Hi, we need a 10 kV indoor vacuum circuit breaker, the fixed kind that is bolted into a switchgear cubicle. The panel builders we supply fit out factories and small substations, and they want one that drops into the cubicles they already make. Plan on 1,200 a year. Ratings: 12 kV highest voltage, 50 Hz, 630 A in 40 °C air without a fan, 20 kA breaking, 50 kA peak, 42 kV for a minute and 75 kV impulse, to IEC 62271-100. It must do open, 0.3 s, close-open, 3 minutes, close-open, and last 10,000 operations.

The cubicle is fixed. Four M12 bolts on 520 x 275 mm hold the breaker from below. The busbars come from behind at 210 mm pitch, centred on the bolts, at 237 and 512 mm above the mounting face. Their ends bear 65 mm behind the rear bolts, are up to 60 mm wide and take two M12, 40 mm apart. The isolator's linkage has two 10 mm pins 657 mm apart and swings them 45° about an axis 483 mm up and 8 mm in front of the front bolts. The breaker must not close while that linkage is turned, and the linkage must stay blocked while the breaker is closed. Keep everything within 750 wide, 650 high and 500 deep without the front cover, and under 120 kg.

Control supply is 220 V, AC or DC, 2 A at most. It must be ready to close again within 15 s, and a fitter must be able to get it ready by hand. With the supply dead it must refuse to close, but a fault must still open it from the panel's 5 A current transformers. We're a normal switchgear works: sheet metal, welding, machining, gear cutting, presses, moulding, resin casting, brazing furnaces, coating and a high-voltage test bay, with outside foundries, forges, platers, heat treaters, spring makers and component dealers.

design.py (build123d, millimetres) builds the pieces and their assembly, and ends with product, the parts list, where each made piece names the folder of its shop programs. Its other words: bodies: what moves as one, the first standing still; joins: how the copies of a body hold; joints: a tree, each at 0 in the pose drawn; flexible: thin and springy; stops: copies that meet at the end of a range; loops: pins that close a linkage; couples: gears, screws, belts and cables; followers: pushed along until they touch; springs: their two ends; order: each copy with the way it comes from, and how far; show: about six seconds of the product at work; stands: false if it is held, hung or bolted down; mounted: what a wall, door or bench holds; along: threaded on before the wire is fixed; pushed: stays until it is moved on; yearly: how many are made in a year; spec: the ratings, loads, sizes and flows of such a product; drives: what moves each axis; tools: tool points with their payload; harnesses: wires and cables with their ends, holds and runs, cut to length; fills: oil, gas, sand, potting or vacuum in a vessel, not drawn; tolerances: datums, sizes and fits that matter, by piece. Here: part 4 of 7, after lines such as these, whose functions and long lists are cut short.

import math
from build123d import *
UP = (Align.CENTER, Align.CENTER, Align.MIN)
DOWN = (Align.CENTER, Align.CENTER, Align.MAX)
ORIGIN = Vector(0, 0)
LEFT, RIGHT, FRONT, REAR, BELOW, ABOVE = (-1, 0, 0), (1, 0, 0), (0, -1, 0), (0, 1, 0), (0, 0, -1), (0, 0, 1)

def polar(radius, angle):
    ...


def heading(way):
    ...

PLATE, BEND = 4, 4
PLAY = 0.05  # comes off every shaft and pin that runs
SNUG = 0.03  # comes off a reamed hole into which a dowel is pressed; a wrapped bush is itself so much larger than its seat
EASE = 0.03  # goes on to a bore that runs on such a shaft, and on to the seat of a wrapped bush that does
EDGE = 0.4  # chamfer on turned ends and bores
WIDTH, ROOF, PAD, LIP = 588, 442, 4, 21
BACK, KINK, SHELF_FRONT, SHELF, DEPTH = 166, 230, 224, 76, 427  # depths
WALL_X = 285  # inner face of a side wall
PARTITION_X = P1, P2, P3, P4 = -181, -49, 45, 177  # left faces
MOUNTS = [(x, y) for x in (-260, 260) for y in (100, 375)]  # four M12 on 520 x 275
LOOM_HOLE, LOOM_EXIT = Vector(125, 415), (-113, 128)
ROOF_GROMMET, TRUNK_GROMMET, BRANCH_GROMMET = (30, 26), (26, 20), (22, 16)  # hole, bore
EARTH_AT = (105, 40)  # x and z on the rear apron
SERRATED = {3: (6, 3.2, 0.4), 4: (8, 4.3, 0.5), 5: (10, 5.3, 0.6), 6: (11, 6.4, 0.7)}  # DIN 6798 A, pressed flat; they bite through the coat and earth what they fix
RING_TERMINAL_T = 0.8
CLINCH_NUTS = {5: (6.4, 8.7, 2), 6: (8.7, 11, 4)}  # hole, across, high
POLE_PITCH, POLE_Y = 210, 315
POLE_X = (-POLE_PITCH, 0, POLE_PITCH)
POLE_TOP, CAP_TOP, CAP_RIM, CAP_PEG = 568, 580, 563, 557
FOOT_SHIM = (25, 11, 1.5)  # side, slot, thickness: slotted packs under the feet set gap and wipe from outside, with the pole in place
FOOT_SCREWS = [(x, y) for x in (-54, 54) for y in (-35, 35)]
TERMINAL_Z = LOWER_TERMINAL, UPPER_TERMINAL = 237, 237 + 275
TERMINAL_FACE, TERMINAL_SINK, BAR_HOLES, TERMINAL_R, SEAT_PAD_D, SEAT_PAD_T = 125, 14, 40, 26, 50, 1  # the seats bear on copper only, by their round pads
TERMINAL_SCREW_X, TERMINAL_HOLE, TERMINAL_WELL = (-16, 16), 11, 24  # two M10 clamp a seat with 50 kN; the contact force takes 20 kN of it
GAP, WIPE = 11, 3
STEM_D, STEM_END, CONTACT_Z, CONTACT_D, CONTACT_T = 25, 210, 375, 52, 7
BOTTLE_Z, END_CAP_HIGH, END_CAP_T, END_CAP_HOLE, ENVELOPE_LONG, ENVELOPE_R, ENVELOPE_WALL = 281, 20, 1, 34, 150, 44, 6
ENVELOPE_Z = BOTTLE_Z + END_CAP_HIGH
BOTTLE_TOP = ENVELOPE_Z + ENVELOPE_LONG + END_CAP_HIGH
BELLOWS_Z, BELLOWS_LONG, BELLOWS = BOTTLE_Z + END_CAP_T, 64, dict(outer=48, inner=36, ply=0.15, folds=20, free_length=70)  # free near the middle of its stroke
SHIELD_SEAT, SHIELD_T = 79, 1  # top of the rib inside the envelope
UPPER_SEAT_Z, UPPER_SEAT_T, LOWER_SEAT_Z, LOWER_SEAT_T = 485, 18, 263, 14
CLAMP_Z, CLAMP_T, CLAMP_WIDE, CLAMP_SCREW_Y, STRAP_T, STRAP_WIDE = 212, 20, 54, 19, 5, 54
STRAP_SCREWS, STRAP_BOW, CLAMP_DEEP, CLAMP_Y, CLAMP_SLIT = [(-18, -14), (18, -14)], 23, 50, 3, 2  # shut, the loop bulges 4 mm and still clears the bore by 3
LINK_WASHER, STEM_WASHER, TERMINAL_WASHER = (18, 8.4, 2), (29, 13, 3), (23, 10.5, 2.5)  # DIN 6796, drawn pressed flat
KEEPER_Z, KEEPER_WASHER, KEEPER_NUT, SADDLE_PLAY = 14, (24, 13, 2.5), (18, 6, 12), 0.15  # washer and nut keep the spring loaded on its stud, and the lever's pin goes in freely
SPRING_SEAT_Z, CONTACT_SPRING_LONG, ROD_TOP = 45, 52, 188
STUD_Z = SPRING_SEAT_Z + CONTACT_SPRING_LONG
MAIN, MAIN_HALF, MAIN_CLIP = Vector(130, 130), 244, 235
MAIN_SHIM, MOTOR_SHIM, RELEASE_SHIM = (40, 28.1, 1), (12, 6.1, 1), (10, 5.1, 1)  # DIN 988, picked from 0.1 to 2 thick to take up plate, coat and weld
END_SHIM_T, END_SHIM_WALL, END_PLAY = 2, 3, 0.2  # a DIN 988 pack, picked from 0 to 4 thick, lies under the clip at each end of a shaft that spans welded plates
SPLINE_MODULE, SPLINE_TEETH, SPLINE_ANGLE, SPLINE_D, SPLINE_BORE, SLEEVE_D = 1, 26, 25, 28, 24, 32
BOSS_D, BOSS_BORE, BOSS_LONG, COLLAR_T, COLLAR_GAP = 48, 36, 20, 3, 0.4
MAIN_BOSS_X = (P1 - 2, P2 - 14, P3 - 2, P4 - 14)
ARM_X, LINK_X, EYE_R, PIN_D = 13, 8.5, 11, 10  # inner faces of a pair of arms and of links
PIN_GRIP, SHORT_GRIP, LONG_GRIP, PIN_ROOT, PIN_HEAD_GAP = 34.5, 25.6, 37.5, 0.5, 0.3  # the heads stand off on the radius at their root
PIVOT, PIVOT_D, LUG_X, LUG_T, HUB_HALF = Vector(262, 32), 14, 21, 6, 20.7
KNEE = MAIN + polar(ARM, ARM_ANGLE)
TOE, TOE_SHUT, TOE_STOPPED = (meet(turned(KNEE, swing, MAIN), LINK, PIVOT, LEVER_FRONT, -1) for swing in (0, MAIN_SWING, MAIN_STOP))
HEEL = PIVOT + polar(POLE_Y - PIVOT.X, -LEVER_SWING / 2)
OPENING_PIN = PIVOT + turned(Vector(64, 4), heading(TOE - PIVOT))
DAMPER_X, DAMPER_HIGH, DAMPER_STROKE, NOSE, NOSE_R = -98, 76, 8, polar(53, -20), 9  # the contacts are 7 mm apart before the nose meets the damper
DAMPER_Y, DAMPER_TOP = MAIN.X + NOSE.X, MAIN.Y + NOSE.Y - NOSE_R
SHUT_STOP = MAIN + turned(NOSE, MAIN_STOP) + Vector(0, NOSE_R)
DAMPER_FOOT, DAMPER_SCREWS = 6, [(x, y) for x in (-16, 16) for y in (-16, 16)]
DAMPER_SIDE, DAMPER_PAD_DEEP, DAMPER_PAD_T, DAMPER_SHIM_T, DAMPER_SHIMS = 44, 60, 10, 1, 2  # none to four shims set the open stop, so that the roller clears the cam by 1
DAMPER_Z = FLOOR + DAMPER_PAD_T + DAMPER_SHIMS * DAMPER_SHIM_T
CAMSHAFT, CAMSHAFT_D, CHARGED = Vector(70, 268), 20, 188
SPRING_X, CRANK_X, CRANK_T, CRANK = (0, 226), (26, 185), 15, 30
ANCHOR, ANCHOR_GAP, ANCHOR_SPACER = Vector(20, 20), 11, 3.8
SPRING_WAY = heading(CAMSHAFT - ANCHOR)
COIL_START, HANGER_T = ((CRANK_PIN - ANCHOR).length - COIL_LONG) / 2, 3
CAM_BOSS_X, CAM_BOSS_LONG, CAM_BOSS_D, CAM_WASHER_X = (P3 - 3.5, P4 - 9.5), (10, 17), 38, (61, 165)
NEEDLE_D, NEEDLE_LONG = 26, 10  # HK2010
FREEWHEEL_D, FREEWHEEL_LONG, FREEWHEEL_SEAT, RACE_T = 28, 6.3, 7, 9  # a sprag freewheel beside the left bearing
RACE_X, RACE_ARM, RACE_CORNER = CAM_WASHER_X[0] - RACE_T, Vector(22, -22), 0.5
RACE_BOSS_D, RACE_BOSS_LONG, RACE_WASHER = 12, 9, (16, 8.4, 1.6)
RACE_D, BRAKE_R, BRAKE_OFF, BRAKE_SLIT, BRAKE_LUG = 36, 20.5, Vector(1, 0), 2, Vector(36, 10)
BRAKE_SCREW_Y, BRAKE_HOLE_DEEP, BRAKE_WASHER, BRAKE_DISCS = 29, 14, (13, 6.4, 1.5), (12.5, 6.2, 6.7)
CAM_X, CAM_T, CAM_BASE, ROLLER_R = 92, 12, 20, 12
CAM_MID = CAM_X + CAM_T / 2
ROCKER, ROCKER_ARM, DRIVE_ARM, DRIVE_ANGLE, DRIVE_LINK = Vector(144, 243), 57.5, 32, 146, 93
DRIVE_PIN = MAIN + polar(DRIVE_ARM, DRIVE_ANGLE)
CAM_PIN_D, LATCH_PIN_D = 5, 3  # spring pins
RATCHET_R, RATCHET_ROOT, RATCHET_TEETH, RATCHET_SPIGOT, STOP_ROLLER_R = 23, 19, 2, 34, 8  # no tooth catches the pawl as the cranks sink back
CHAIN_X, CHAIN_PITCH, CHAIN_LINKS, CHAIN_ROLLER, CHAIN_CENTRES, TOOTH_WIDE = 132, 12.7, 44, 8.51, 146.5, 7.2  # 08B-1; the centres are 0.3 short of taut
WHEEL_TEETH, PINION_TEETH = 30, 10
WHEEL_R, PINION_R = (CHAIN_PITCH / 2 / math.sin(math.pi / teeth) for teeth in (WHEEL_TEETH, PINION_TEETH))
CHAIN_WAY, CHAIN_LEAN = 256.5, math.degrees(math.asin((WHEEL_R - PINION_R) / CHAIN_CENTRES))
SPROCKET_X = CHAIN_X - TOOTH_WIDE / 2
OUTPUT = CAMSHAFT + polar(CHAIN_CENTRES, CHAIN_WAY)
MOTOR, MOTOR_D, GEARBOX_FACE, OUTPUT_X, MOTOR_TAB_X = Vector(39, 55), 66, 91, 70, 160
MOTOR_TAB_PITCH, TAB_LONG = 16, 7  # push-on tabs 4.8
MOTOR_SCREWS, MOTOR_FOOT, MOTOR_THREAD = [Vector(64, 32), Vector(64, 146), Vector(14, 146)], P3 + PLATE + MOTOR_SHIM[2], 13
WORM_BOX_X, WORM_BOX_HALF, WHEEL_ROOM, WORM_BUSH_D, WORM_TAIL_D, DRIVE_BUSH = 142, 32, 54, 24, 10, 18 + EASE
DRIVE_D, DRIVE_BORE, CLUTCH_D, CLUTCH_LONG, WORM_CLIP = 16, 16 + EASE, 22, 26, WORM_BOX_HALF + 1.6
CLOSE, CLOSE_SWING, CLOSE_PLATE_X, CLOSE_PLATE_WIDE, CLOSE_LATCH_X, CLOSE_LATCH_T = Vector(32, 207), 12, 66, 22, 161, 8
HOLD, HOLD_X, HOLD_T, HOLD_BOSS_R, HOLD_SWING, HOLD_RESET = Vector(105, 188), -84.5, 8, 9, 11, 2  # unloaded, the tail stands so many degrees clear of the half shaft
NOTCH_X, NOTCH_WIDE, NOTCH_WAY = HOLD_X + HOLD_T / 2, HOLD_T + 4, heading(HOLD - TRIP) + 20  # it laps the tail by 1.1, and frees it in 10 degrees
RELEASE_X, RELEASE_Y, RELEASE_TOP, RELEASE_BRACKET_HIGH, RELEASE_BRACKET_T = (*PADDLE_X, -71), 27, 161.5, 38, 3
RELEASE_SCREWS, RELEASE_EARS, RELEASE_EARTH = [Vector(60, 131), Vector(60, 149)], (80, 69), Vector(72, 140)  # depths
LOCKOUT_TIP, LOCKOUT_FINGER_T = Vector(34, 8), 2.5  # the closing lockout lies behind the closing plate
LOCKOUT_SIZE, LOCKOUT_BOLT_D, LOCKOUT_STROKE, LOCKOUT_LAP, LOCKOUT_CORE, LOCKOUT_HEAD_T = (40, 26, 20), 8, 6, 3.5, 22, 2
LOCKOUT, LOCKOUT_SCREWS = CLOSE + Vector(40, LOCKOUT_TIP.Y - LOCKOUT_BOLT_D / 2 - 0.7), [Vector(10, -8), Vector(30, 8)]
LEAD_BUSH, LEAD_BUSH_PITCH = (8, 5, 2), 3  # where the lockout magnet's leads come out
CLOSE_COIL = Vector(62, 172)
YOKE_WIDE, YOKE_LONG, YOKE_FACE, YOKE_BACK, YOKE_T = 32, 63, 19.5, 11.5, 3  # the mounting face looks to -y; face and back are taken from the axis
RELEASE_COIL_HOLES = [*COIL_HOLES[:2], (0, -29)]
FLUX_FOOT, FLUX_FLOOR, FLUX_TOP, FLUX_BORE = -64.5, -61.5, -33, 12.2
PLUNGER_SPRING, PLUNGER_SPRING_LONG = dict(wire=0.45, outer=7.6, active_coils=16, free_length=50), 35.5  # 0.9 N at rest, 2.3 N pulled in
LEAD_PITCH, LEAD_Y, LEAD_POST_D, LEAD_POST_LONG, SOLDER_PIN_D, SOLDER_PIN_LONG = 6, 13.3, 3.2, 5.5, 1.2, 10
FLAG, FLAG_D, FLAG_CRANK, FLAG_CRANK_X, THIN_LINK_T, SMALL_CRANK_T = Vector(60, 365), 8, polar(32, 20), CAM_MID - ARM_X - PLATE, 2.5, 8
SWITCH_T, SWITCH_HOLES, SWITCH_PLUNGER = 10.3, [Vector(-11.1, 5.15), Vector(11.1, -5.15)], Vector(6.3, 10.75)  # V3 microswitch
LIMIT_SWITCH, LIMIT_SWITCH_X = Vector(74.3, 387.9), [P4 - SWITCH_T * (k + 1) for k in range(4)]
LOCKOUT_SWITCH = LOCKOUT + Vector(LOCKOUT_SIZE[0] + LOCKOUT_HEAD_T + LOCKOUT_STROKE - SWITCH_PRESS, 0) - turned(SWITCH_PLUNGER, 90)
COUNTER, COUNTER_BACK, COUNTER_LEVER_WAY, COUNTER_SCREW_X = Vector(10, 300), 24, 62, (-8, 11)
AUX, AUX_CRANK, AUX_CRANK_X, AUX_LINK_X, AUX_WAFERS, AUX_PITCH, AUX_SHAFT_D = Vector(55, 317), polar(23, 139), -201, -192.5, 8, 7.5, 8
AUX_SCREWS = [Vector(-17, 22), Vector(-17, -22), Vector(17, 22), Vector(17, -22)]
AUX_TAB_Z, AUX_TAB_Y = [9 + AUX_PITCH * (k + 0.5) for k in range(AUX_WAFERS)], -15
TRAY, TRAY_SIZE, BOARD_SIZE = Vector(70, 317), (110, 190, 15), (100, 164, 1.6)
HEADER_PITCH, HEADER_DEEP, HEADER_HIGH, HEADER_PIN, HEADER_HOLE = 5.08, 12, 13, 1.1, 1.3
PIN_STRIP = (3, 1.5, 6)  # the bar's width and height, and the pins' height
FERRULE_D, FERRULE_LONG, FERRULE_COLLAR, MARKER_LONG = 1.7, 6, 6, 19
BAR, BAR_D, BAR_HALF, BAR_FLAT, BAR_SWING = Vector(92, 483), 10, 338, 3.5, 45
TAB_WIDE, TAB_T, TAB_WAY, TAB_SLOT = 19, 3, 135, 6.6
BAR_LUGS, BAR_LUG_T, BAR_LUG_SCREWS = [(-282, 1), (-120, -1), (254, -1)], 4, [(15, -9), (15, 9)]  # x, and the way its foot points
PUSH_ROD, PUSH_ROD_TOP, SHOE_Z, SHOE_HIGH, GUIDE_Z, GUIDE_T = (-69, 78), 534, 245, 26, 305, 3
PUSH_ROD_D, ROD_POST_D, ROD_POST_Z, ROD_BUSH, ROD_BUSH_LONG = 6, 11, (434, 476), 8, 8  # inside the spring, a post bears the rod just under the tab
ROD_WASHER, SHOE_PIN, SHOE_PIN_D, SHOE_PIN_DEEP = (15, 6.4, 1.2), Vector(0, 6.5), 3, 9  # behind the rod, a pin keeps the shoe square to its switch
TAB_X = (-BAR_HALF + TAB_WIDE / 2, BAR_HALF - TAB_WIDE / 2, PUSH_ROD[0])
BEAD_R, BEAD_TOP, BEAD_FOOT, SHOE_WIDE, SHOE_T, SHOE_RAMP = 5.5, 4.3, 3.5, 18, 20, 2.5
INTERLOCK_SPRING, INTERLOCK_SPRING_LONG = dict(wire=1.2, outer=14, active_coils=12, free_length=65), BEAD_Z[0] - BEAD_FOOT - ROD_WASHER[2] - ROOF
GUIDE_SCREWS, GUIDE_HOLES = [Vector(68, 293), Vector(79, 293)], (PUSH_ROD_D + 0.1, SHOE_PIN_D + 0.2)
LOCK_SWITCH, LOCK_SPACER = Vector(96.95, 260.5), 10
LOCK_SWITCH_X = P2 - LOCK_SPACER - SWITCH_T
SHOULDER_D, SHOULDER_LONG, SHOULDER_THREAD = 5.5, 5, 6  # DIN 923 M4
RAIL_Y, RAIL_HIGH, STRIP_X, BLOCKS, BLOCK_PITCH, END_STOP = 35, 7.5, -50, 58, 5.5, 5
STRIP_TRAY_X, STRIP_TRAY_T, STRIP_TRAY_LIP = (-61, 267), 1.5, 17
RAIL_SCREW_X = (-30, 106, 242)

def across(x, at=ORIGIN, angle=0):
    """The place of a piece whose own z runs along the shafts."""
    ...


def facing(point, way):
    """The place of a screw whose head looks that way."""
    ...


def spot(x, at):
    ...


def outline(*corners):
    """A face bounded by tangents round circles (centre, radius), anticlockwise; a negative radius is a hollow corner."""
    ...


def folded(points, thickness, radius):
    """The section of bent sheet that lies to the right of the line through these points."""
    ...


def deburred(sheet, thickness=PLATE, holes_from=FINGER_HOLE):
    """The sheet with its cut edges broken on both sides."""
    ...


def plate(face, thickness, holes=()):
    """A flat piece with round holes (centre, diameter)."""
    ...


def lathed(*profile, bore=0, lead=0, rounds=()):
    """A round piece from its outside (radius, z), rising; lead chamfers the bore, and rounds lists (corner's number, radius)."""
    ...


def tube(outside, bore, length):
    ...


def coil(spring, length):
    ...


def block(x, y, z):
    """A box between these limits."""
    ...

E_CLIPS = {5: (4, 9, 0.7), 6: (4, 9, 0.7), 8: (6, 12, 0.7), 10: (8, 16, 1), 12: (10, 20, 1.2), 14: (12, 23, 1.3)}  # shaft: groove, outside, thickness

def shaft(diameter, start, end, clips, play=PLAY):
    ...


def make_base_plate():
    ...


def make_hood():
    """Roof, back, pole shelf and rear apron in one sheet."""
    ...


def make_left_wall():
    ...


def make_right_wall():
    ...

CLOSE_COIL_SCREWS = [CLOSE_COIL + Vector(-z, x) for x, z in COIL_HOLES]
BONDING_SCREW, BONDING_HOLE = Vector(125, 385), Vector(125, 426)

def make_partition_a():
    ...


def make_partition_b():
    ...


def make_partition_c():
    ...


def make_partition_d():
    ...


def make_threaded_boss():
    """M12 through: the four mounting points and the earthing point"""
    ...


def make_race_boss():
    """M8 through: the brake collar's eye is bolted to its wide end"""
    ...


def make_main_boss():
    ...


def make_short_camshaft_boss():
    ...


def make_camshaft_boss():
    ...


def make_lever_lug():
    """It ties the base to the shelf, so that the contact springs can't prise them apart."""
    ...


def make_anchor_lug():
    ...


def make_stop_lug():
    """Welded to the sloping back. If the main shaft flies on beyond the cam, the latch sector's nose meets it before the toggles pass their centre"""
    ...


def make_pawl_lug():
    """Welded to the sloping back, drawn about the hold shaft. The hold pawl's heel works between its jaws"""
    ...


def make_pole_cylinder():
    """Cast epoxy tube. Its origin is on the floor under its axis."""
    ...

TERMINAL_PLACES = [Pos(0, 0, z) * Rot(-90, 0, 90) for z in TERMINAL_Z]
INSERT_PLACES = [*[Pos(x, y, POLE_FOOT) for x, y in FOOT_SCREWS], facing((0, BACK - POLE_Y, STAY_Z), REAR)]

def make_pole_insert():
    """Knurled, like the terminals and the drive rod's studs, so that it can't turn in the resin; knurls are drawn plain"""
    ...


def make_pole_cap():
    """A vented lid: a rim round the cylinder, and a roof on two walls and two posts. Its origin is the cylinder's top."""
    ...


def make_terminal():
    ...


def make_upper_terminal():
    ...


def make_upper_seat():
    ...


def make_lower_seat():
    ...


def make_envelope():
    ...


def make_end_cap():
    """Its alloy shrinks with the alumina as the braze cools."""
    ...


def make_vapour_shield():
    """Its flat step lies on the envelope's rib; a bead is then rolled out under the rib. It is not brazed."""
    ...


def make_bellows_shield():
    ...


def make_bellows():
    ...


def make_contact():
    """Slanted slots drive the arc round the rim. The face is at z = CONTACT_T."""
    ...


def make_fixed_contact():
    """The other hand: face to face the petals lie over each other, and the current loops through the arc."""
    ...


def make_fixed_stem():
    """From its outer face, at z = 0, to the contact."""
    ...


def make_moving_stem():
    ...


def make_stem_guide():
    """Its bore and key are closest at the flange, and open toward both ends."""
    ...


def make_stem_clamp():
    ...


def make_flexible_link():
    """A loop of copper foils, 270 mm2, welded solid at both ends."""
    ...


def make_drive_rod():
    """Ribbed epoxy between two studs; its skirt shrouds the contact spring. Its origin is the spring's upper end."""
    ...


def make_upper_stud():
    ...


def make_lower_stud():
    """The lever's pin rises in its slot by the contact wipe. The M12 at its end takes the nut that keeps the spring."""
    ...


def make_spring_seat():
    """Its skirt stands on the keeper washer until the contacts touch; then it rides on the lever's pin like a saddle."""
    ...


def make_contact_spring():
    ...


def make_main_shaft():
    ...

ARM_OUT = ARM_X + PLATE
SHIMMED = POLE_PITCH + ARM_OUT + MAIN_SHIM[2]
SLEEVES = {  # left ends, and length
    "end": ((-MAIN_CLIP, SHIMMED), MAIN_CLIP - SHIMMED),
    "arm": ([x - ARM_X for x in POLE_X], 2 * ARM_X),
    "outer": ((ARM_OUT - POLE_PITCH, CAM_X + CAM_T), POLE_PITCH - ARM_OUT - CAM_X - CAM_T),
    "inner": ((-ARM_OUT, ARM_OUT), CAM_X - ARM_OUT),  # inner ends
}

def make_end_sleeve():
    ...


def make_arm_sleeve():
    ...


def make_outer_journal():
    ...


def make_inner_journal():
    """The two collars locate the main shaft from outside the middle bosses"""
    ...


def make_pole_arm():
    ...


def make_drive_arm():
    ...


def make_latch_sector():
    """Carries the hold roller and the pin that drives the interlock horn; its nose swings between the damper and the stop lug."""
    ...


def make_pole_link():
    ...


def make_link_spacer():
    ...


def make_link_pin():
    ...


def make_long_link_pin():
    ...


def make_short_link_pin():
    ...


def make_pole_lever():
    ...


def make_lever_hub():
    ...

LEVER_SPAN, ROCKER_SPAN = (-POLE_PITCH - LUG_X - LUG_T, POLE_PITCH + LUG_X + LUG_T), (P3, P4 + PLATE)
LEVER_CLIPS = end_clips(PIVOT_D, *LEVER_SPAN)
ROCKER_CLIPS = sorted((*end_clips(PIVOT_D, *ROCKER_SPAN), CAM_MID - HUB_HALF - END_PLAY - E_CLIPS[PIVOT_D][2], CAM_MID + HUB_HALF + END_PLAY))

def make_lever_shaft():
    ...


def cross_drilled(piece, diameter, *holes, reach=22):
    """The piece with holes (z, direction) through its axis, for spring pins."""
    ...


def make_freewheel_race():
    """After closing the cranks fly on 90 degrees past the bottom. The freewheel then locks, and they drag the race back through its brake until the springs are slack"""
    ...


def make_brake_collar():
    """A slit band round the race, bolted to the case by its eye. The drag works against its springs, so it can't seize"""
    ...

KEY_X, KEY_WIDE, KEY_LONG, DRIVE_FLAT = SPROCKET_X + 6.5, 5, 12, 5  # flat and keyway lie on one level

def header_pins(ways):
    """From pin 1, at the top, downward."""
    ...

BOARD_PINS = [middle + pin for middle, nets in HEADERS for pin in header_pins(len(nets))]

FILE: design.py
def make_interlock_spring():
    return coil(INTERLOCK_SPRING, INTERLOCK_SPRING_LONG)


def make_interlock_shoe():
    with BuildPart() as shoe:
        Box(SHOE_WIDE, SHOE_T, SHOE_HIGH, align=UP)
        chamfer(shoe.edges().filter_by(Axis.X).group_by(Axis.Z)[-1], SHOE_RAMP)  # the ramp for the switch
        with Locations((0, 0, SHOE_HIGH)):
            Hole(PUSH_ROD_D / 2, 15)
            with Locations(SHOE_PIN):
                Hole((SHOE_PIN_D - SNUG) / 2, SHOE_PIN_DEEP + 1)
    return shoe.part


def make_rod_guide():
    with BuildPart() as guide:
        with BuildSketch(Plane.XZ.offset(-90)):
            add(folded([(PUSH_ROD[0] - 9, GUIDE_Z + GUIDE_T), (P2, GUIDE_Z + GUIDE_T), (P2, GUIDE_Z - 20)], GUIDE_T, 3))
        extrude(amount=28)
        with Locations((*PUSH_ROD, GUIDE_Z)):
            Hole(GUIDE_HOLES[0] / 2, GUIDE_T)
            with Locations(SHOE_PIN):
                Hole(GUIDE_HOLES[1] / 2, GUIDE_T)
        with Locations(*[facing(spot(P2, p), LEFT) for p in GUIDE_SCREWS]):
            Hole(2.25, 3)
    return guide.part


def make_strip_tray():
    """Lies under the rail; its lip shields the terminals' feet."""
    with BuildPart() as tray:
        with BuildSketch(Plane.YZ.offset(STRIP_TRAY_X[0])):
            add(folded([(20, 0), (-29, 0), (-29, STRIP_TRAY_LIP)], STRIP_TRAY_T, 1.5))
        extrude(amount=STRIP_TRAY_X[1] - STRIP_TRAY_X[0])
        with Locations(*[(x, 0) for x in RAIL_SCREW_X]):
            Hole(2.25, 2)
    return tray.part


# ======================================================================== Bought units
def chain_pins():
    """The rollers' centres, with the chain wheel at the origin and the pinion on +x."""
    run, wrap = CHAIN_CENTRES * math.cos(math.radians(CHAIN_LEAN)) / CHAIN_PITCH, PINION_TEETH * (0.5 - CHAIN_LEAN / 180)
    pinion, top, pins = Vector(CHAIN_CENTRES, 0), 90 - CHAIN_LEAN, []
    for s in range(CHAIN_LINKS):
        if s < run:
            pins.append(polar(WHEEL_R, top) + polar(s * CHAIN_PITCH, -CHAIN_LEAN))
        elif s < run + wrap:
            pins.append(pinion + polar(PINION_R, top - (s - run) * 360 / PINION_TEETH))
        elif s < 2 * run + wrap:
            pins.append(pinion + polar(PINION_R, -top) - polar((s - run - wrap) * CHAIN_PITCH, CHAIN_LEAN))
        else:
            pins.append(polar(WHEEL_R, top + (CHAIN_LINKS - s) * 360 / WHEEL_TEETH))
    return pins


WHEEL_PHASE = CHAIN_WAY + heading(chain_pins()[0])
PINION_PHASE = CHAIN_WAY + heading(max(chain_pins(), key=lambda p: p.X) - Vector(CHAIN_CENTRES, 0))


def make_chain():
    pins = chain_pins()
    links = [Location((a + b) / 2, heading(b - a)) for a, b in zip(pins, pins[1:] + pins[:1])]
    side = outline(((-CHAIN_PITCH / 2, 0), 5.8), ((0, -9.5), -5), ((CHAIN_PITCH / 2, 0), 5.8), ((0, 9.5), -5))
    with BuildPart() as chain:
        with Locations(*pins):
            add(lathed((2.2, -8.2), (2.2, -3.9), (CHAIN_ROLLER / 2, -3.9), (CHAIN_ROLLER / 2, 3.9), (2.2, 3.9), (2.2, 8.2)))
        with Locations(*[Pos(0, 0, z) * place for k, place in enumerate(links) for z in ((-5.4, 3.9), (-7.2, 5.7))[k % 2]]):
            add(plate(side, 1.5))
    return chain.part


def sprocket_face(teeth, radius):
    with BuildSketch() as face:
        Circle(radius + 2.7)
        with PolarLocations(radius, teeth):
            add(outline((ORIGIN, CHAIN_ROLLER / 2 + 0.06), ((6, 0), 7)), mode=Mode.SUBTRACT)
    return face.sketch


def make_chain_wheel():
    return plate(sprocket_face(WHEEL_TEETH, WHEEL_R), TOOTH_WIDE, [(ORIGIN, RATCHET_SPIGOT)])


def make_chain_pinion():
    with BuildPart() as pinion:
        add(plate(sprocket_face(PINION_TEETH, PINION_R), TOOTH_WIDE))
        Cylinder(13, WORM_BOX_X - SPROCKET_X - 0.2, align=UP)
        Hole(DRIVE_BORE / 2)
        add(block((0, 10.3), (-2.5, 2.5), (0, 20)), mode=Mode.SUBTRACT)
    return pinion.part


def make_key():
    with BuildSketch() as face:
        SlotOverall(KEY_LONG, KEY_WIDE)
    return plate(face.sketch, KEY_WIDE)


def make_gearmotor():
    with BuildPart() as unit:
        for bottom, start, end in ((22, MOTOR_FOOT + 2, 60), (22, 60.6, 78), (90, 78, GEARBOX_FACE)):  # lid, gear case, output stage
            with BuildSketch(Plane.XY.offset(start)):
                with Locations((MOTOR.X, bottom)):
                    RectangleRounded(MOTOR_D, 155 - bottom, 4, align=(Align.CENTER, Align.MIN))
            extrude(amount=end - start)
        add(block((9, 69), (25, 152), (59, 62)))
        with Locations(MOTOR):
            add(lathed((30, 78), (30, 85), (MOTOR_D / 2, 85), (MOTOR_D / 2, 164), (32.4, 164.5), (MOTOR_D / 2, 165), (MOTOR_D / 2, 174), (31, 176)))
            with Locations(Location((0, 0, 110), 140)):
                Cylinder(MOTOR_D / 2 + 0.3, 32, arc_size=80, align=None)  # rating plate
        with Locations(*[(MOTOR.X + side * 27, 149, GEARBOX_FACE) for side in (-1, 1)]):
            add(cap_screw(5, 10))  # the gear case's screws
        with Locations(*[facing((p.X, p.Y, MOTOR_FOOT), BELOW) for p in MOTOR_SCREWS]):
            Cylinder(6, 2, align=DOWN)
            Hole(3, MOTOR_THREAD)
        with Locations((OUTPUT.X, OUTPUT.Y, GEARBOX_FACE)):
            Hole(12, GEARBOX_FACE - OUTPUT_X)
        with Locations(*[(MOTOR.X + MOTOR_D / 2, MOTOR.Y, MOTOR_TAB_X + side * MOTOR_TAB_PITCH / 2) for side in (-1, 1)]):
            Box(2 * TAB_LONG, 0.5, 4.8)
    return unit.part


def make_gearmotor_output():
    with BuildPart() as output:
        add(tube(24 - PLAY, 14, GEARBOX_FACE + 1 - OUTPUT_X))
        add(block((5.03, 8), (-6, 6), (0, GEARBOX_FACE + 1 - OUTPUT_X)))
    return output.part


LOCKOUT_AXIS, LOCKOUT_LEADS = facing((0, 0, LOCKOUT_SIZE[2] / 2), RIGHT), Location(Plane((32, LOCKOUT_SIZE[1] / 2, LOCKOUT_SIZE[2] / 2), x_dir=RIGHT, z_dir=REAR))


def make_lockout_magnet():
    with BuildPart() as magnet:
        Box(*LOCKOUT_SIZE, align=(Align.MIN, Align.CENTER, Align.MIN))
        chamfer(magnet.edges().filter_by(Axis.X), 1)
        with Locations(LOCKOUT_AXIS):
            Cylinder(LOCKOUT_BOLT_D / 2 + PLAY, LOCKOUT_CORE + LOCKOUT_STROKE, align=UP, mode=Mode.SUBTRACT)
            Hole(2 + PLAY)
        with Locations(*LOCKOUT_SCREWS):
            Cylinder(1.5, 5, align=UP, mode=Mode.SUBTRACT)
        with Locations(LOCKOUT_LEADS):
            Box(*LEAD_BUSH, align=UP)
    return magnet.part


def make_lockout_bolt():
    """Its head is its stop, and presses the lockout's switch once it has pulled in."""
    tip, r, back = CLOSE.X + LOCKOUT_TIP.X - LOCKOUT_LAP - LOCKOUT.X, LOCKOUT_BOLT_D / 2, LOCKOUT_SIZE[0]
    return lathed((r - 0.5, tip), (r, tip + 0.5), (r, LOCKOUT_CORE), (2, LOCKOUT_CORE), (2, back), (7, back), (7, back + LOCKOUT_HEAD_T))

def make_damper():
    with BuildPart() as damper:
        with BuildSketch():
            RectangleRounded(DAMPER_SIDE, DAMPER_SIDE, 6)
            with Locations(*DAMPER_SCREWS):
                Circle(2.5, mode=Mode.SUBTRACT)  # M5
        extrude(amount=DAMPER_FOOT)
        add(lathed((15, 0), (15, DAMPER_HIGH - 2), (13, DAMPER_HIGH)))
        with Locations((0, 0, DAMPER_HIGH)):
            Hole(5, 40)
    return damper.part


def make_damper_rod():
    """Drawn pressed home: it is the breaker's open stop."""
    top = DAMPER_TOP - DAMPER_Z
    return lathed((4.95, DAMPER_HIGH - 40), (4.95, top - 6), (13, top - 6), (13, top))


def make_auxiliary_switch():
    long = 9 + AUX_WAFERS * AUX_PITCH
    with BuildPart() as switch:
        for start, thick in ((0, 9), (long, 11)):
            with BuildSketch(Plane.XY.offset(start)):
                RectangleRounded(48, 58, 5)
                with Locations((-24, -8), (-24, 8)):
                    Rectangle(2, 1, mode=Mode.SUBTRACT)  # seams of the end covers
            extrude(amount=thick)
        Box(44, 46, long, align=UP)
        with Locations(*[(0, 0, z) for z in AUX_TAB_Z]):
            Box(50, 48, AUX_PITCH - 1)
            with Locations((AUX_TAB_Y, 0)):
                Box(6.3, 64, 0.8)
            with Locations((-25, 0)):
                Box(5, 15, 3.5, mode=Mode.SUBTRACT)  # a window on each contact
        Cylinder(4, 30, align=UP, mode=Mode.SUBTRACT)
        with Locations(*AUX_SCREWS):
            Cylinder(2, 8, align=UP, mode=Mode.SUBTRACT)
            with Locations((0, 0, long + 11)):
                Cylinder(3, 2.5, align=UP)  # heads of the tie screws
    return switch.part


def make_auxiliary_shaft():
    start = P1 + PLATE
    return cross_drilled(shaft(AUX_SHAFT_D, -40, 30, ()), LATCH_PIN_D, (AUX_CRANK_X + SMALL_CRANK_T / 2 - start, heading(AUX_CRANK) - 90))


def make_receptacle():
    """A 6.3 push-on in its sleeve, with the crimped wire's end."""
    with BuildPart() as receptacle:
        with BuildSketch():
            RectangleRounded(5.6, 9, 1.5)
        extrude(amount=12)
        add(lathed((2.7, 12), (2.7, 22), (1.3, 22), (1.3, 22 + MARKER_LONG)))
        Box(0.77, 6.3, 8.5, align=UP, mode=Mode.SUBTRACT)  # grips a tab 6.3 x 0.8
    return receptacle.part


def pin_strip(ways):
    """Soldered into the board"""
    wide, high, pin = PIN_STRIP
    with BuildPart() as strip:
        Box(wide, ways * HEADER_PITCH, high, align=UP)
        with Locations(*header_pins(ways)):
            Cylinder(HEADER_PIN / 2, 3.5, align=DOWN)
            Cylinder(HEADER_PIN / 2, pin, align=UP)
    return strip.part


def board_terminal(ways):
    """It is wired in the hand, where its screws are free, and plugged on to its pin strip."""
    with BuildPart() as terminal:
        Box(HEADER_DEEP, ways * HEADER_PITCH, HEADER_HIGH, align=UP)
        chamfer(terminal.edges().filter_by(Axis.Y).group_by(Axis.Z)[-1], 1.5)
        add(pin_strip(ways), mode=Mode.SUBTRACT)
        with Locations(*header_pins(ways)):
            with Locations((0, 0, HEADER_HIGH)):
                Hole(FERRULE_D / 2, FERRULE_LONG + 0.5)
            with Locations(facing((-HEADER_DEEP / 2, 0, HEADER_HIGH - 4), LEFT)):
                Hole(1.8, 2.5)  # screw wells
    return terminal.part


def make_ferrule():
    """With the crimped wire's end."""
    return lathed((FERRULE_D / 2, -FERRULE_LONG), (FERRULE_D / 2, 0), (1.3, 0), (1.9, 1.5), (1.9, FERRULE_COLLAR), (1.3, FERRULE_COLLAR), (1.3, FERRULE_COLLAR + MARKER_LONG))


def make_microswitch():
    with BuildPart() as switch:
        with BuildSketch():
            RectangleRounded(27.8, 15.9, 1)
            with Locations(*SWITCH_HOLES):
                Circle(1.55, mode=Mode.SUBTRACT)
        extrude(amount=SWITCH_T)
        with Locations(facing((SWITCH_PLUNGER.X, 7.95, SWITCH_T / 2), REAR)):
            Hole(1.65, 5.4)
        with Locations((-9, -11.5, SWITCH_T / 2)):
            Box(0.5, 9, 4.8)
        with Locations((17.4, 4.5, SWITCH_T / 2), (17.4, -1.5, SWITCH_T / 2)):
            Box(9, 0.5, 4.8)
    return switch.part


def make_microswitch_plunger():
    with BuildPart() as plunger:
        with Locations(facing((SWITCH_PLUNGER.X, SWITCH_PLUNGER.Y, SWITCH_T / 2), REAR)):
            Cylinder(1.6, 6, align=DOWN)
        fillet(plunger.edges().group_by(Axis.Y)[-1], 1.2)
    return plunger.part


def make_counter():
    back = COUNTER_BACK - COUNTER.X
    with BuildPart() as counter:
        add(block((back - 30, back), (-13, 14), (-15, 18)))
        fillet(counter.edges().filter_by(Axis.X), 4)
        add(block((back - 30, back - 28.5), (-1, 7), (-11, 11)), mode=Mode.SUBTRACT)  # window
        with Locations(*[(back - 22.7, 3, 4.2 * k) for k in range(-2, 3)]):
            Cylinder(7, 3.4)  # number wheels
        with Locations((0, 0, 18)):
            Hole(2, 12)
        with Locations(*[facing((back, 7, x), RIGHT) for x in COUNTER_SCREW_X]):
            Hole(1.5, 7)
    return counter.part


def make_counter_lever():
    with BuildPart() as lever:
        add(lathed((1.97, 6), (1.97, 21), (4, 21), (4, 27)))
        extrude(Pos(0, 0, 23.5) * outline((ORIGIN, 2.5), ((36, 0), 2.5)), amount=2)
        with Locations(facing((0, 3.8, 24), REAR)):
            add(pan_screw(3, 3))  # clamp screw
    return lever.part


def make_rail():
    """DIN rail 35 x 7.5."""
    with BuildPart() as rail:
        with BuildSketch(Plane.YZ.offset(STRIP_X - END_STOP)):
            add(folded([(-17.5, RAIL_HIGH), (-12.5, RAIL_HIGH), (-12.5, 1), (12.5, 1), (12.5, RAIL_HIGH), (17.5, RAIL_HIGH)], 1, 0.4))
        extrude(amount=BLOCKS * BLOCK_PITCH + 2 * END_STOP)
        with Locations(*[(x, 0) for x in RAIL_SCREW_X]):
            Hole(2.65, 2)
    return rail.part


def rail_block(wide):
    """A DIN foot on z = 0, the face of the rail's lips."""
    with BuildPart() as piece:
        with BuildSketch(Plane.YZ):
            Polygon((-21, -5), (21, -5), (21, 22), (15, 32), (-15, 32), (-21, 22), align=None)
            Rectangle(35.2, 1.1, align=(Align.CENTER, Align.MAX), mode=Mode.SUBTRACT)
            Rectangle(32, 5, align=(Align.CENTER, Align.MAX), mode=Mode.SUBTRACT)
        extrude(amount=wide)
    return piece.part


def make_terminal_block():
    with BuildPart() as terminal:
        add(rail_block(BLOCK_PITCH))
        with Locations((BLOCK_PITCH / 2, -21, 17), (BLOCK_PITCH / 2, 21, 17)):
            Box(3.8, 12, 6, mode=Mode.SUBTRACT)  # wire entries
        with Locations((BLOCK_PITCH / 2, -10, 32), (BLOCK_PITCH / 2, 10, 32)):
            Box(3.8, 3.8, 12, mode=Mode.SUBTRACT)  # screw wells
        with Locations((BLOCK_PITCH / 2, -16.5, 30), (BLOCK_PITCH / 2, 16.5, 30)):
            Box(3, 4, 1.5, mode=Mode.SUBTRACT)  # slots for the markers
    return terminal.part


def make_hole_plug():
    with BuildPart() as plug:
        add(lathed((23, -2), (24, 0), (21, 0), (21, PLATE), (22.5, PLATE), (21, PLATE + 10)))
        add(lathed((19, 0), (19, PLATE + 10)), mode=Mode.SUBTRACT)
        with Locations((0, 0, PLATE)):
            with PolarLocations(21, 4):
                Box(6, 3, 10, align=UP, mode=Mode.SUBTRACT)  # slits part the skirt into four fingers
    return plug.part


def grommet(hole, bore):
    """Its tapered lip is pushed through the hole."""
    r, flange = hole / 2, hole / 2 + 2.5
    return lathed((r - 0.5, -3), (r + 1, 0), (r, 0), (r, PLATE), (flange, PLATE), (flange, PLATE + 2), bore=bore)


# ======================================================================== Standard parts
# Screws that have no lock washer or lock nut are fitted with thread lock; they are listed plain
CAP_HEADS = {3: (5.5, 2.5), 5: (8.5, 4), 6: (10, 5), 8: (13, 6), 10: (16, 8), 12: (18, 10)}  # across, key
CIRCLIPS = {16: (15.2, 1, 2.2, 3.7, 1.7), 28: (26.6, 1.5, 3.2, 4.7, 2)}  # DIN 471; shaft: groove, thickness, back, ear, eye
PAN_HEADS = {2.9: (5.6, 2.4), 3: (5.6, 2.4), 4: (8, 3.1), 5: (9.5, 3.7)}  # across, high


def cap_screw(d, length):
    head, key = CAP_HEADS[d]
    with BuildPart() as screw:
        add(lathed((d / 2 - 0.5, -length), (d / 2, 0.5 - length), (d / 2, 0), (head / 2, 0), (head / 2, 0.9 * d), (head / 2 - 0.1 * d, d)))
        with BuildSketch(Plane.XY.offset(d)):
            RegularPolygon(key / 2, 6, major_radius=False)
        extrude(amount=-0.55 * d, mode=Mode.SUBTRACT)
    return screw.part


def pan_screw(d, length):
    head, high = PAN_HEADS[d]
    with BuildPart() as screw:
        add(lathed((d / 2 - 0.4, -length), (d / 2, 0.4 - length), (d / 2, 0), (head / 2, 0), (head / 2, 0.45 * high), (0.3 * head, high)))
        with Locations(Location((0, 0, high), 0), Location((0, 0, high), 90)):
            Box(0.5 * head, 0.2 * d, high, mode=Mode.SUBTRACT)
    return screw.part


def make_shoulder_screw():
    r, head, top = SHOULDER_D / 2, 4.25, SHOULDER_LONG + 2.4
    with BuildPart() as screw:
        add(lathed((1.6, -SHOULDER_THREAD), (2, EDGE - SHOULDER_THREAD), (2, 0), (r, 0), (r, SHOULDER_LONG), (head, SHOULDER_LONG), (head, top - EDGE), (head - EDGE, top)))
        with Locations((0, 0, top)):
            Box(2 * head, 1.2, 1.2, align=DOWN, mode=Mode.SUBTRACT)
    return screw.part


def hexagon(flats, high, bore=0):
    with BuildSketch() as face:
        RegularPolygon(flats / 2, 6, major_radius=False)
    return plate(face.sketch, high, [(ORIGIN, bore)] if bore else [])


def make_lock_nut():
    with BuildPart() as nut:
        add(hexagon(16, 8.4, 10))
        add(lathed((7.5, 8.4), (7.5, 10.3), (6.4, 11.4), bore=10))
    return nut.part


def clinch_nut(d):
    hole, outside, high = CLINCH_NUTS[d]
    return lathed((hole / 2, -0.9), (hole / 2, 0), (outside / 2, 0), (outside / 2, high), bore=d)


def hex_bolt(d, length, flats, high):
    with BuildPart() as bolt:
        add(hexagon(flats, high))
        Cylinder(d / 2, length, align=DOWN)
    return bolt.part


def e_clip(shaft_d):
    root, outside, thick = E_CLIPS[shaft_d]
    with BuildSketch() as face:
        Circle(outside / 2)
        Polygon((0, -0.38 * root), (outside, -0.5 * root), (outside, 0.5 * root), (0, 0.38 * root), align=None, mode=Mode.SUBTRACT)
    return plate(face.sketch, thick, [(ORIGIN, root)])


def circlip(root, thick, back, ear, eye):
    eyes = [Vector(root / 2 + ear / 2 - 0.4, side * (ear / 2 + 1)) for side in (-1, 1)]
    with BuildSketch() as face:
        with Locations((-back / 5, 0)):
            Circle(root / 2 + 0.8 * back)
        with Locations(*eyes):
            Circle(ear / 2)
        Rectangle(root, 2.6, align=(Align.MIN, Align.CENTER), mode=Mode.SUBTRACT)
    return plate(face.sketch, thick, [(ORIGIN, root), *[(p, eye) for p in eyes]])


def spring_pin(d, length):
    return lathed((d / 2, -length / 2), (d / 2, length / 2), bore=0.6 * d)


def dowel(d, length):
    return lathed((d / 2 - 0.3, 0), (d / 2, 0.6), (d / 2, length - 0.6), (d / 2 - 0.3, length))


def make_solder_pin():
    """Its notch anchors it in the bobbin."""
    r, notch = SOLDER_PIN_D / 2, SOLDER_PIN_LONG - 3.5
    return lathed((r - 0.2, 0), (r, 0.3), (r, notch - 0.5), (r - 0.2, notch), (r, notch + 0.5), (r, SOLDER_PIN_LONG))


def wrapped_bush(seat, bore, length):
    return tube(seat + SNUG, bore, length)


def flanged_bush(bore, seat, flange, length):
    r = (seat + SNUG) / 2
    return lathed((flange / 2, -1), (flange / 2, 0), (r, 0), (r, length - 1), bore=bore)


def needles(outside, bore, length):
    return tube(outside, bore + EASE, length)


def end_shim(bore):
    return tube(bore + 2 * END_SHIM_WALL, bore + 0.1, END_SHIM_T)


def slotted_shim(side, slot, thick):
    with BuildSketch() as face:
        RectangleRounded(side, side, 2)
        with Locations((0, side / 2)):
            SlotCenterToCenter(side, slot, rotation=90, mode=Mode.SUBTRACT)
    return plate(face.sketch, thick)


# ======================================================================== Assembly
def at(places, piece):
    return [place * piece for place in places]


def row(xs, centre=ORIGIN, angle=0):
    return [across(x, centre, angle) for x in xs]


def pair(x, inner, thick=PLATE):
    """The left faces of two plates that stand to each side of x."""
    return (x - inner - thick, x + inner)


def shimmed(span, centre):
    """The places of the shims at a shaft's two ends."""
    return row((span[0] - END_SHIM_T, span[1]), centre)


def poles(*places):
    """These places, given about a pole's axis, on each pole."""
    return [Pos(x, POLE_Y) * place for x in POLE_X for place in places]


def through(x, centre, angle):
    """The place of a spring pin in a shaft."""
    return facing(spot(x, centre), spot(0, polar(1, angle)))


def screws(x, points, way):
    return [facing(spot(x, p), way) for p in points]


def on_washer(places, d):
    return [place * Pos(0, 0, SERRATED[d][2]) for place in places]


OVER = Rot(180, 0, 0)
BONDING_SEATS = screws(P4 + PLATE, [BONDING_SCREW], RIGHT) + screws(P1 + PLATE + RELEASE_BRACKET_T, [RELEASE_EARTH], RIGHT)
CLOSE_COIL_SEATS, LOCKOUT_SEATS, MOTOR_SEATS = (screws(P3, points, LEFT) for points in (CLOSE_COIL_SCREWS, [LOCKOUT + p for p in LOCKOUT_SCREWS], MOTOR_SCREWS))
RELEASE_SEATS = screws(P1, RELEASE_SCREWS, LEFT) + screws(P2 + PLATE, RELEASE_SCREWS, RIGHT)
RING_TERMINALS = on_washer(BONDING_SEATS, 4)
LINK_BOLTS = poles(*[facing((x, y, z - STRAP_T), BELOW) for z in (LOWER_SEAT_Z, CLAMP_Z) for x, y in STRAP_SCREWS])
TERMINAL_SEATS = poles(*[facing((x, TERMINAL_FACE - TERMINAL_SINK, z), REAR) for z in TERMINAL_Z for x in TERMINAL_SCREW_X])
POLE_SEATS = poles(*[facing((x, y, SHELF - PLATE), BELOW) for x, y in FOOT_SCREWS], INSERT_PLACES[-1] * OVER * Pos(0, 0, PLATE))
CLAMP_SEATS = poles(facing((CLAMP_WIDE / 2, CLAMP_SCREW_Y, CLAMP_Z + CLAMP_T / 2), RIGHT))
CLOSING_SPRINGS = [Location(Plane(spot(x, ANCHOR + polar(COIL_START, SPRING_WAY)), x_dir=RIGHT, z_dir=spot(0, polar(1, SPRING_WAY)))) for x in SPRING_X]
SOLENOIDS = [*[Pos(x, RELEASE_Y, RELEASE_TOP) for x in RELEASE_X], Location(Plane(spot(P3 + PLATE + YOKE_FACE, CLOSE_COIL), x_dir=BELOW, z_dir=FRONT))]
RELEASE_COIL_SEATS = [place * facing((x, -YOKE_FACE - RELEASE_BRACKET_T, z), FRONT) for place in SOLENOIDS[:3] for x, z in RELEASE_COIL_HOLES]
PLUNGER_SPRINGS = [place * Pos(0, 0, FLUX_FOOT - PLUNGER_SPRING_LONG) for place in SOLENOIDS]
MICROSWITCHES = [*row(LIMIT_SWITCH_X, LIMIT_SWITCH, 180), across(LOCK_SWITCH_X, LOCK_SWITCH, 90), across(P3 + PLATE, LOCKOUT_SWITCH, 90)]
LOCKOUT_MAGNET = across(P3 + PLATE, LOCKOUT)
AUX_SWITCH = across(P1 + PLATE, AUX)
RECEPTACLES = [Pos(P1 + PLATE + z, AUX.X + AUX_TAB_Y, AUX.Y) * side * Pos(0, 0, 24) for side in (Location(), OVER) for z in AUX_TAB_Z]
TABS = [Pos(x, BAR.X, BAR.Y) * Rot(TAB_WAY, 0, 0) * Pos(0, 0, -BAR_FLAT - TAB_T) for x in TAB_X]
LUGS = [Location((x, BAR.X, ROOF), 90 - 90 * way) for x, way in BAR_LUGS]
LINK_PINS = [*[(x, KNEE) for x in POLE_X[1:]], *[(x, p) for p in (TOE, OPENING_PIN, HEEL) for x in POLE_X]]
BOARD_X = TRAY_SIZE[2] - WALL_X
BOARD_TOP = BOARD_X + BOARD_SIZE[2]
FERRULES = [across(BOARD_TOP + HEADER_HIGH, TRAY + p) for p in BOARD_PINS]
CRANK_GRIP, ROCKER_GRIP = SMALL_CRANK_T + 3.3, PLATE + 3.3
BRAKE_SEAT = Pos(RACE_X + RACE_T / 2, CAMSHAFT.X + BRAKE_SCREW_Y, CAMSHAFT.Y + BRAKE_LUG.Y)

if __name__ == "__main__":
    assembly = Compound(children=[
        Location() * deburred(make_base_plate()),  # Base plate-1
        Location() * deburred(make_hood()),  # Hood-1
        across(-WALL_X - PLATE) * deburred(make_left_wall()),  # Left wall-1
        across(WALL_X) * deburred(make_right_wall()),  # Right wall-1
        across(P1) * deburred(make_partition_a(), holes_from=math.inf),  # Partition A-1
        across(P2) * deburred(make_partition_b(), holes_from=math.inf),  # Partition B-1
        across(P3) * deburred(make_partition_c(), holes_from=math.inf),  # Partition C-1
        across(P4) * deburred(make_partition_d(), holes_from=math.inf),  # Partition D-1
        *at([*[Pos(x, y) for x, y in MOUNTS], facing((EARTH_AT[0], DEPTH + PAD, EARTH_AT[1]), FRONT)], make_threaded_boss()),  # Threaded boss
        facing((EARTH_AT[0], DEPTH + PAD, EARTH_AT[1]), REAR) * tube(24, 13, 2.5),  # Earthing washer-1
        facing((EARTH_AT[0], DEPTH + PAD + 2.5, EARTH_AT[1]), REAR) * hex_bolt(12, 25, 18, 7.5),  # Earthing bolt-1
        *at(row(MAIN_BOSS_X, MAIN), make_main_boss()),  # Main boss
        *at(row(MAIN_BOSS_X, MAIN), wrapped_bush(BOSS_BORE, SLEEVE_D, BOSS_LONG)),  # Main bush
        across(CAM_BOSS_X[0], CAMSHAFT) * make_short_camshaft_boss(),  # Short camshaft boss-1
        across(CAM_BOSS_X[1], CAMSHAFT) * make_camshaft_boss(),  # Camshaft boss-1
        *at(row([x + long - NEEDLE_LONG for x, long in zip(CAM_BOSS_X, CAM_BOSS_LONG)], CAMSHAFT), needles(NEEDLE_D, CAMSHAFT_D, NEEDLE_LONG)),  # Needle bearing
        across(RACE_X, CAMSHAFT) * make_freewheel_race(),  # Freewheel race-1
        across(RACE_X, CAMSHAFT) * make_brake_collar(),  # Brake collar-1
        BRAKE_SEAT * tube(*BRAKE_WASHER),  # Brake washer-1
        BRAKE_SEAT * Pos(0, 0, BRAKE_WASHER[2]) * tube(*BRAKE_DISCS),  # Brake disc springs-1
        BRAKE_SEAT * Pos(0, 0, BRAKE_WASHER[2] + BRAKE_DISCS[2]) * cap_screw(6, 30),  # Brake screw-1
        across(RACE_X - RACE_BOSS_LONG, CAMSHAFT + RACE_ARM) * make_race_boss(),  # Race boss-1
        across(RACE_X + RACE_T, CAMSHAFT + RACE_ARM) * tube(*RACE_WASHER),  # Race washer-1
        across(RACE_X + RACE_T + RACE_WASHER[2], CAMSHAFT + RACE_ARM) * hex_bolt(8, 20, 13, 5.3),  # Race bolt-1
        across(RACE_X + RACE_T - FREEWHEEL_SEAT + RACE_CORNER, CAMSHAFT) * needles(FREEWHEEL_D, CAMSHAFT_D, FREEWHEEL_LONG),  # Freewheel-1
        *at(row([u for x in POLE_X for u in pair(x, LUG_X, LUG_T)], PIVOT), make_lever_lug()),  # Lever lug
        *at(row([u for x in SPRING_X for u in pair(x, ANCHOR_GAP / 2)], ANCHOR), make_anchor_lug()),  # Anchor lug
        across(-CAM_X - CAM_T, SHUT_STOP) * make_stop_lug(),  # Stop lug-1
        across(NOTCH_X - CAM_T / 2, HOLD) * make_pawl_lug(),  # Pawl lug-1
        *at([facing(spot(-way[0] * (WALL_X + PLATE), MAIN), way) for way in (RIGHT, LEFT)], make_hole_plug()),  # Hole plug
        Pos(*LOOM_EXIT, ROOF - PLATE) * grommet(*ROOF_GROMMET),  # Grommet-1
        across(P1, LOOM_HOLE) * grommet(*TRUNK_GROMMET),  # Trunk grommet-1
        *at(row((P2, P3), LOOM_HOLE), grommet(*BRANCH_GROMMET)),  # Branch grommet
        *at(BONDING_SEATS, tube(*SERRATED[4])),  # Bonding washer
        *at([place * Pos(0, 0, RING_TERMINAL_T) for place in RING_TERMINALS], pan_screw(4, 10)),  # Bonding screw

        *at(poles(Location()), make_pole_cylinder()),  # Pole cylinder
        *at(poles(*INSERT_PLACES), make_pole_insert()),  # Pole insert
        *at(poles(TERMINAL_PLACES[0]), make_terminal()),  # Terminal
        *at(poles(TERMINAL_PLACES[1]), make_upper_terminal()),  # Upper terminal
        *at(TERMINAL_SEATS, tube(*TERMINAL_WASHER)),  # Terminal washer
        *at([place * Pos(0, 0, TERMINAL_WASHER[2]) for place in TERMINAL_SEATS], cap_screw(10, 80)),  # Terminal screw
        *at(poles(Pos(0, 0, POLE_TOP)), make_pole_cap()),  # Pole cap
        *at(poles(*[Location((x, y, SHELF), math.copysign(90, x)) for x, y in FOOT_SCREWS]), slotted_shim(*FOOT_SHIM)),  # Pole shim
        *at(POLE_SEATS, tube(20, 10.5, 2)),  # Pole washer
        *at([place * Pos(0, 0, 2) for place in POLE_SEATS], cap_screw(10, 20)),  # Pole screw
        *at(poles(Pos(0, 0, UPPER_SEAT_Z)), make_upper_seat()),  # Upper seat
        *at(poles(Pos(0, 0, UPPER_SEAT_Z + UPPER_SEAT_T)), tube(*STEM_WASHER)),  # Stem washer
        *at(poles(Pos(0, 0, UPPER_SEAT_Z + UPPER_SEAT_T + STEM_WASHER[2])), cap_screw(12, 50)),  # Stem screw
        *at(poles(Pos(0, 0, UPPER_SEAT_Z) * OVER), make_fixed_stem()),  # Fixed stem
        *at(poles(Pos(0, 0, BOTTLE_Z), Pos(0, 0, BOTTLE_TOP) * OVER), make_end_cap()),  # End cap
        *at(poles(Pos(0, 0, BOTTLE_TOP - END_CAP_T) * OVER), tube(52, 44, 1)),  # Getter
        *at(poles(Pos(0, 0, ENVELOPE_Z)), make_envelope()),  # Envelope
        *at(poles(Pos(0, 0, ENVELOPE_Z + SHIELD_SEAT)), make_vapour_shield()),  # Vapour shield
        *at(poles(Pos(0, 0, CONTACT_Z - CONTACT_T)), make_contact()),  # Contact
        *at(poles(Pos(0, 0, CONTACT_Z + GAP + CONTACT_T) * OVER), make_fixed_contact()),  # Fixed contact
        *at(poles(Pos(0, 0, BELLOWS_Z + BELLOWS_LONG) * OVER), make_bellows_shield()),  # Bellows shield
        *at(poles(Pos(0, 0, BELLOWS_Z)), make_bellows()),  # Bellows
        *at(poles(Pos(0, 0, STEM_END)), make_moving_stem()),  # Moving stem
        *at(poles(Pos(0, 0, LOWER_SEAT_Z + LOWER_SEAT_T)), make_stem_guide()),  # Stem guide
        *at(poles(Pos(0, 0, LOWER_SEAT_Z)), make_lower_seat()),  # Lower seat
        *at(poles(Pos(0, 0, CLAMP_Z - STRAP_T)), make_flexible_link()),  # Flexible link
        *at(LINK_BOLTS, tube(*LINK_WASHER)),  # Link washer
        *at([place * Pos(0, 0, LINK_WASHER[2]) for place in LINK_BOLTS], hex_bolt(8, 20, 13, 5.3)),  # Link bolt
        *at(poles(Pos(0, 0, CLAMP_Z)), make_stem_clamp()),  # Stem clamp
        *at(CLAMP_SEATS, tube(*LINK_WASHER)),  # Clamp washer
        *at([place * Pos(0, 0, LINK_WASHER[2]) for place in CLAMP_SEATS], cap_screw(8, 55)),  # Clamp screw
        *at(poles(Pos(0, 0, STEM_END) * OVER), hexagon(18, 10.8, 12)),  # Gap nut
        *at(poles(Pos(0, 0, ROD_TOP)), make_upper_stud()),  # Upper stud
        *at(poles(Pos(0, 0, STUD_Z)), make_drive_rod()),  # Drive rod
        *at(poles(Pos(0, 0, STUD_Z)), make_lower_stud()),  # Lower stud
        *at(poles(Pos(0, 0, SPRING_SEAT_Z)), make_contact_spring()),  # Contact spring
        *at(poles(Pos(0, 0, SPRING_SEAT_Z)), make_spring_seat()),  # Spring seat
        *at(poles(Pos(0, 0, KEEPER_Z) * OVER), tube(*KEEPER_WASHER)),  # Keeper washer
        *at(poles(Pos(0, 0, KEEPER_Z - KEEPER_WASHER[2]) * OVER), hexagon(*KEEPER_NUT)),  # Keeper nut

        across(0, MAIN) * make_main_shaft(),  # Main shaft-1
        *at(row((-MAIN_CLIP - 1.5, MAIN_CLIP), MAIN), circlip(*CIRCLIPS[SPLINE_D])),  # Main circlip
        *at(row(SLEEVES["end"][0], MAIN), make_end_sleeve()),  # End sleeve
        *at(row((-SHIMMED, SHIMMED - MAIN_SHIM[2]), MAIN), tube(*MAIN_SHIM)),  # Main shim
        *at(row(SLEEVES["arm"][0], MAIN), make_arm_sleeve()),  # Arm sleeve
        *at(row(SLEEVES["outer"][0], MAIN), make_outer_journal()),  # Outer journal
        *at([facing(spot(x, MAIN), way) for x, way in zip(SLEEVES["inner"][0], (LEFT, RIGHT))], make_inner_journal()),  # Inner journal
        *at(row([u for x in POLE_X for u in pair(x, ARM_X)], MAIN), make_pole_arm()),  # Pole arm
        across(CAM_X, MAIN) * make_drive_arm(),  # Drive arm-1
        across(-CAM_X - CAM_T, MAIN) * make_latch_sector(),  # Latch sector-1
        *at(row([u for x in POLE_X for u in pair(x, LINK_X)], KNEE, heading(TOE - KNEE)), make_pole_link()),  # Pole link
        *at([across(x - LINK_X, p) for x in POLE_X for p in (KNEE, TOE)], make_link_spacer()),  # Link spacer
        *at(row([u for x in POLE_X for u in pair(x, ARM_X)], PIVOT), make_pole_lever()),  # Pole lever
        *at([*row(POLE_X, PIVOT), across(CAM_MID, ROCKER)], make_lever_hub()),  # Lever hub
        across(0, PIVOT) * make_lever_shaft(),  # Lever shaft-1
        *at([*row(LEVER_CLIPS, PIVOT), *row(ROCKER_CLIPS, ROCKER)], e_clip(PIVOT_D)),  # Pivot clip
        *at(shimmed(LEVER_SPAN, PIVOT) + shimmed(ROCKER_SPAN, ROCKER), end_shim(PIVOT_D)),  # Pivot shim
        *at([facing(spot(x + ARM_OUT + PIN_HEAD_GAP, p), LEFT) for x, p in LINK_PINS], make_link_pin()),  # Link pin
        across(POLE_X[0] - ARM_OUT - PIN_HEAD_GAP, KNEE) * make_long_link_pin(),  # Long link pin-1
        facing(spot(CAM_MID + SHORT_GRIP / 2, DRIVE_PIN), LEFT) * make_short_link_pin(),  # Short link pin-1
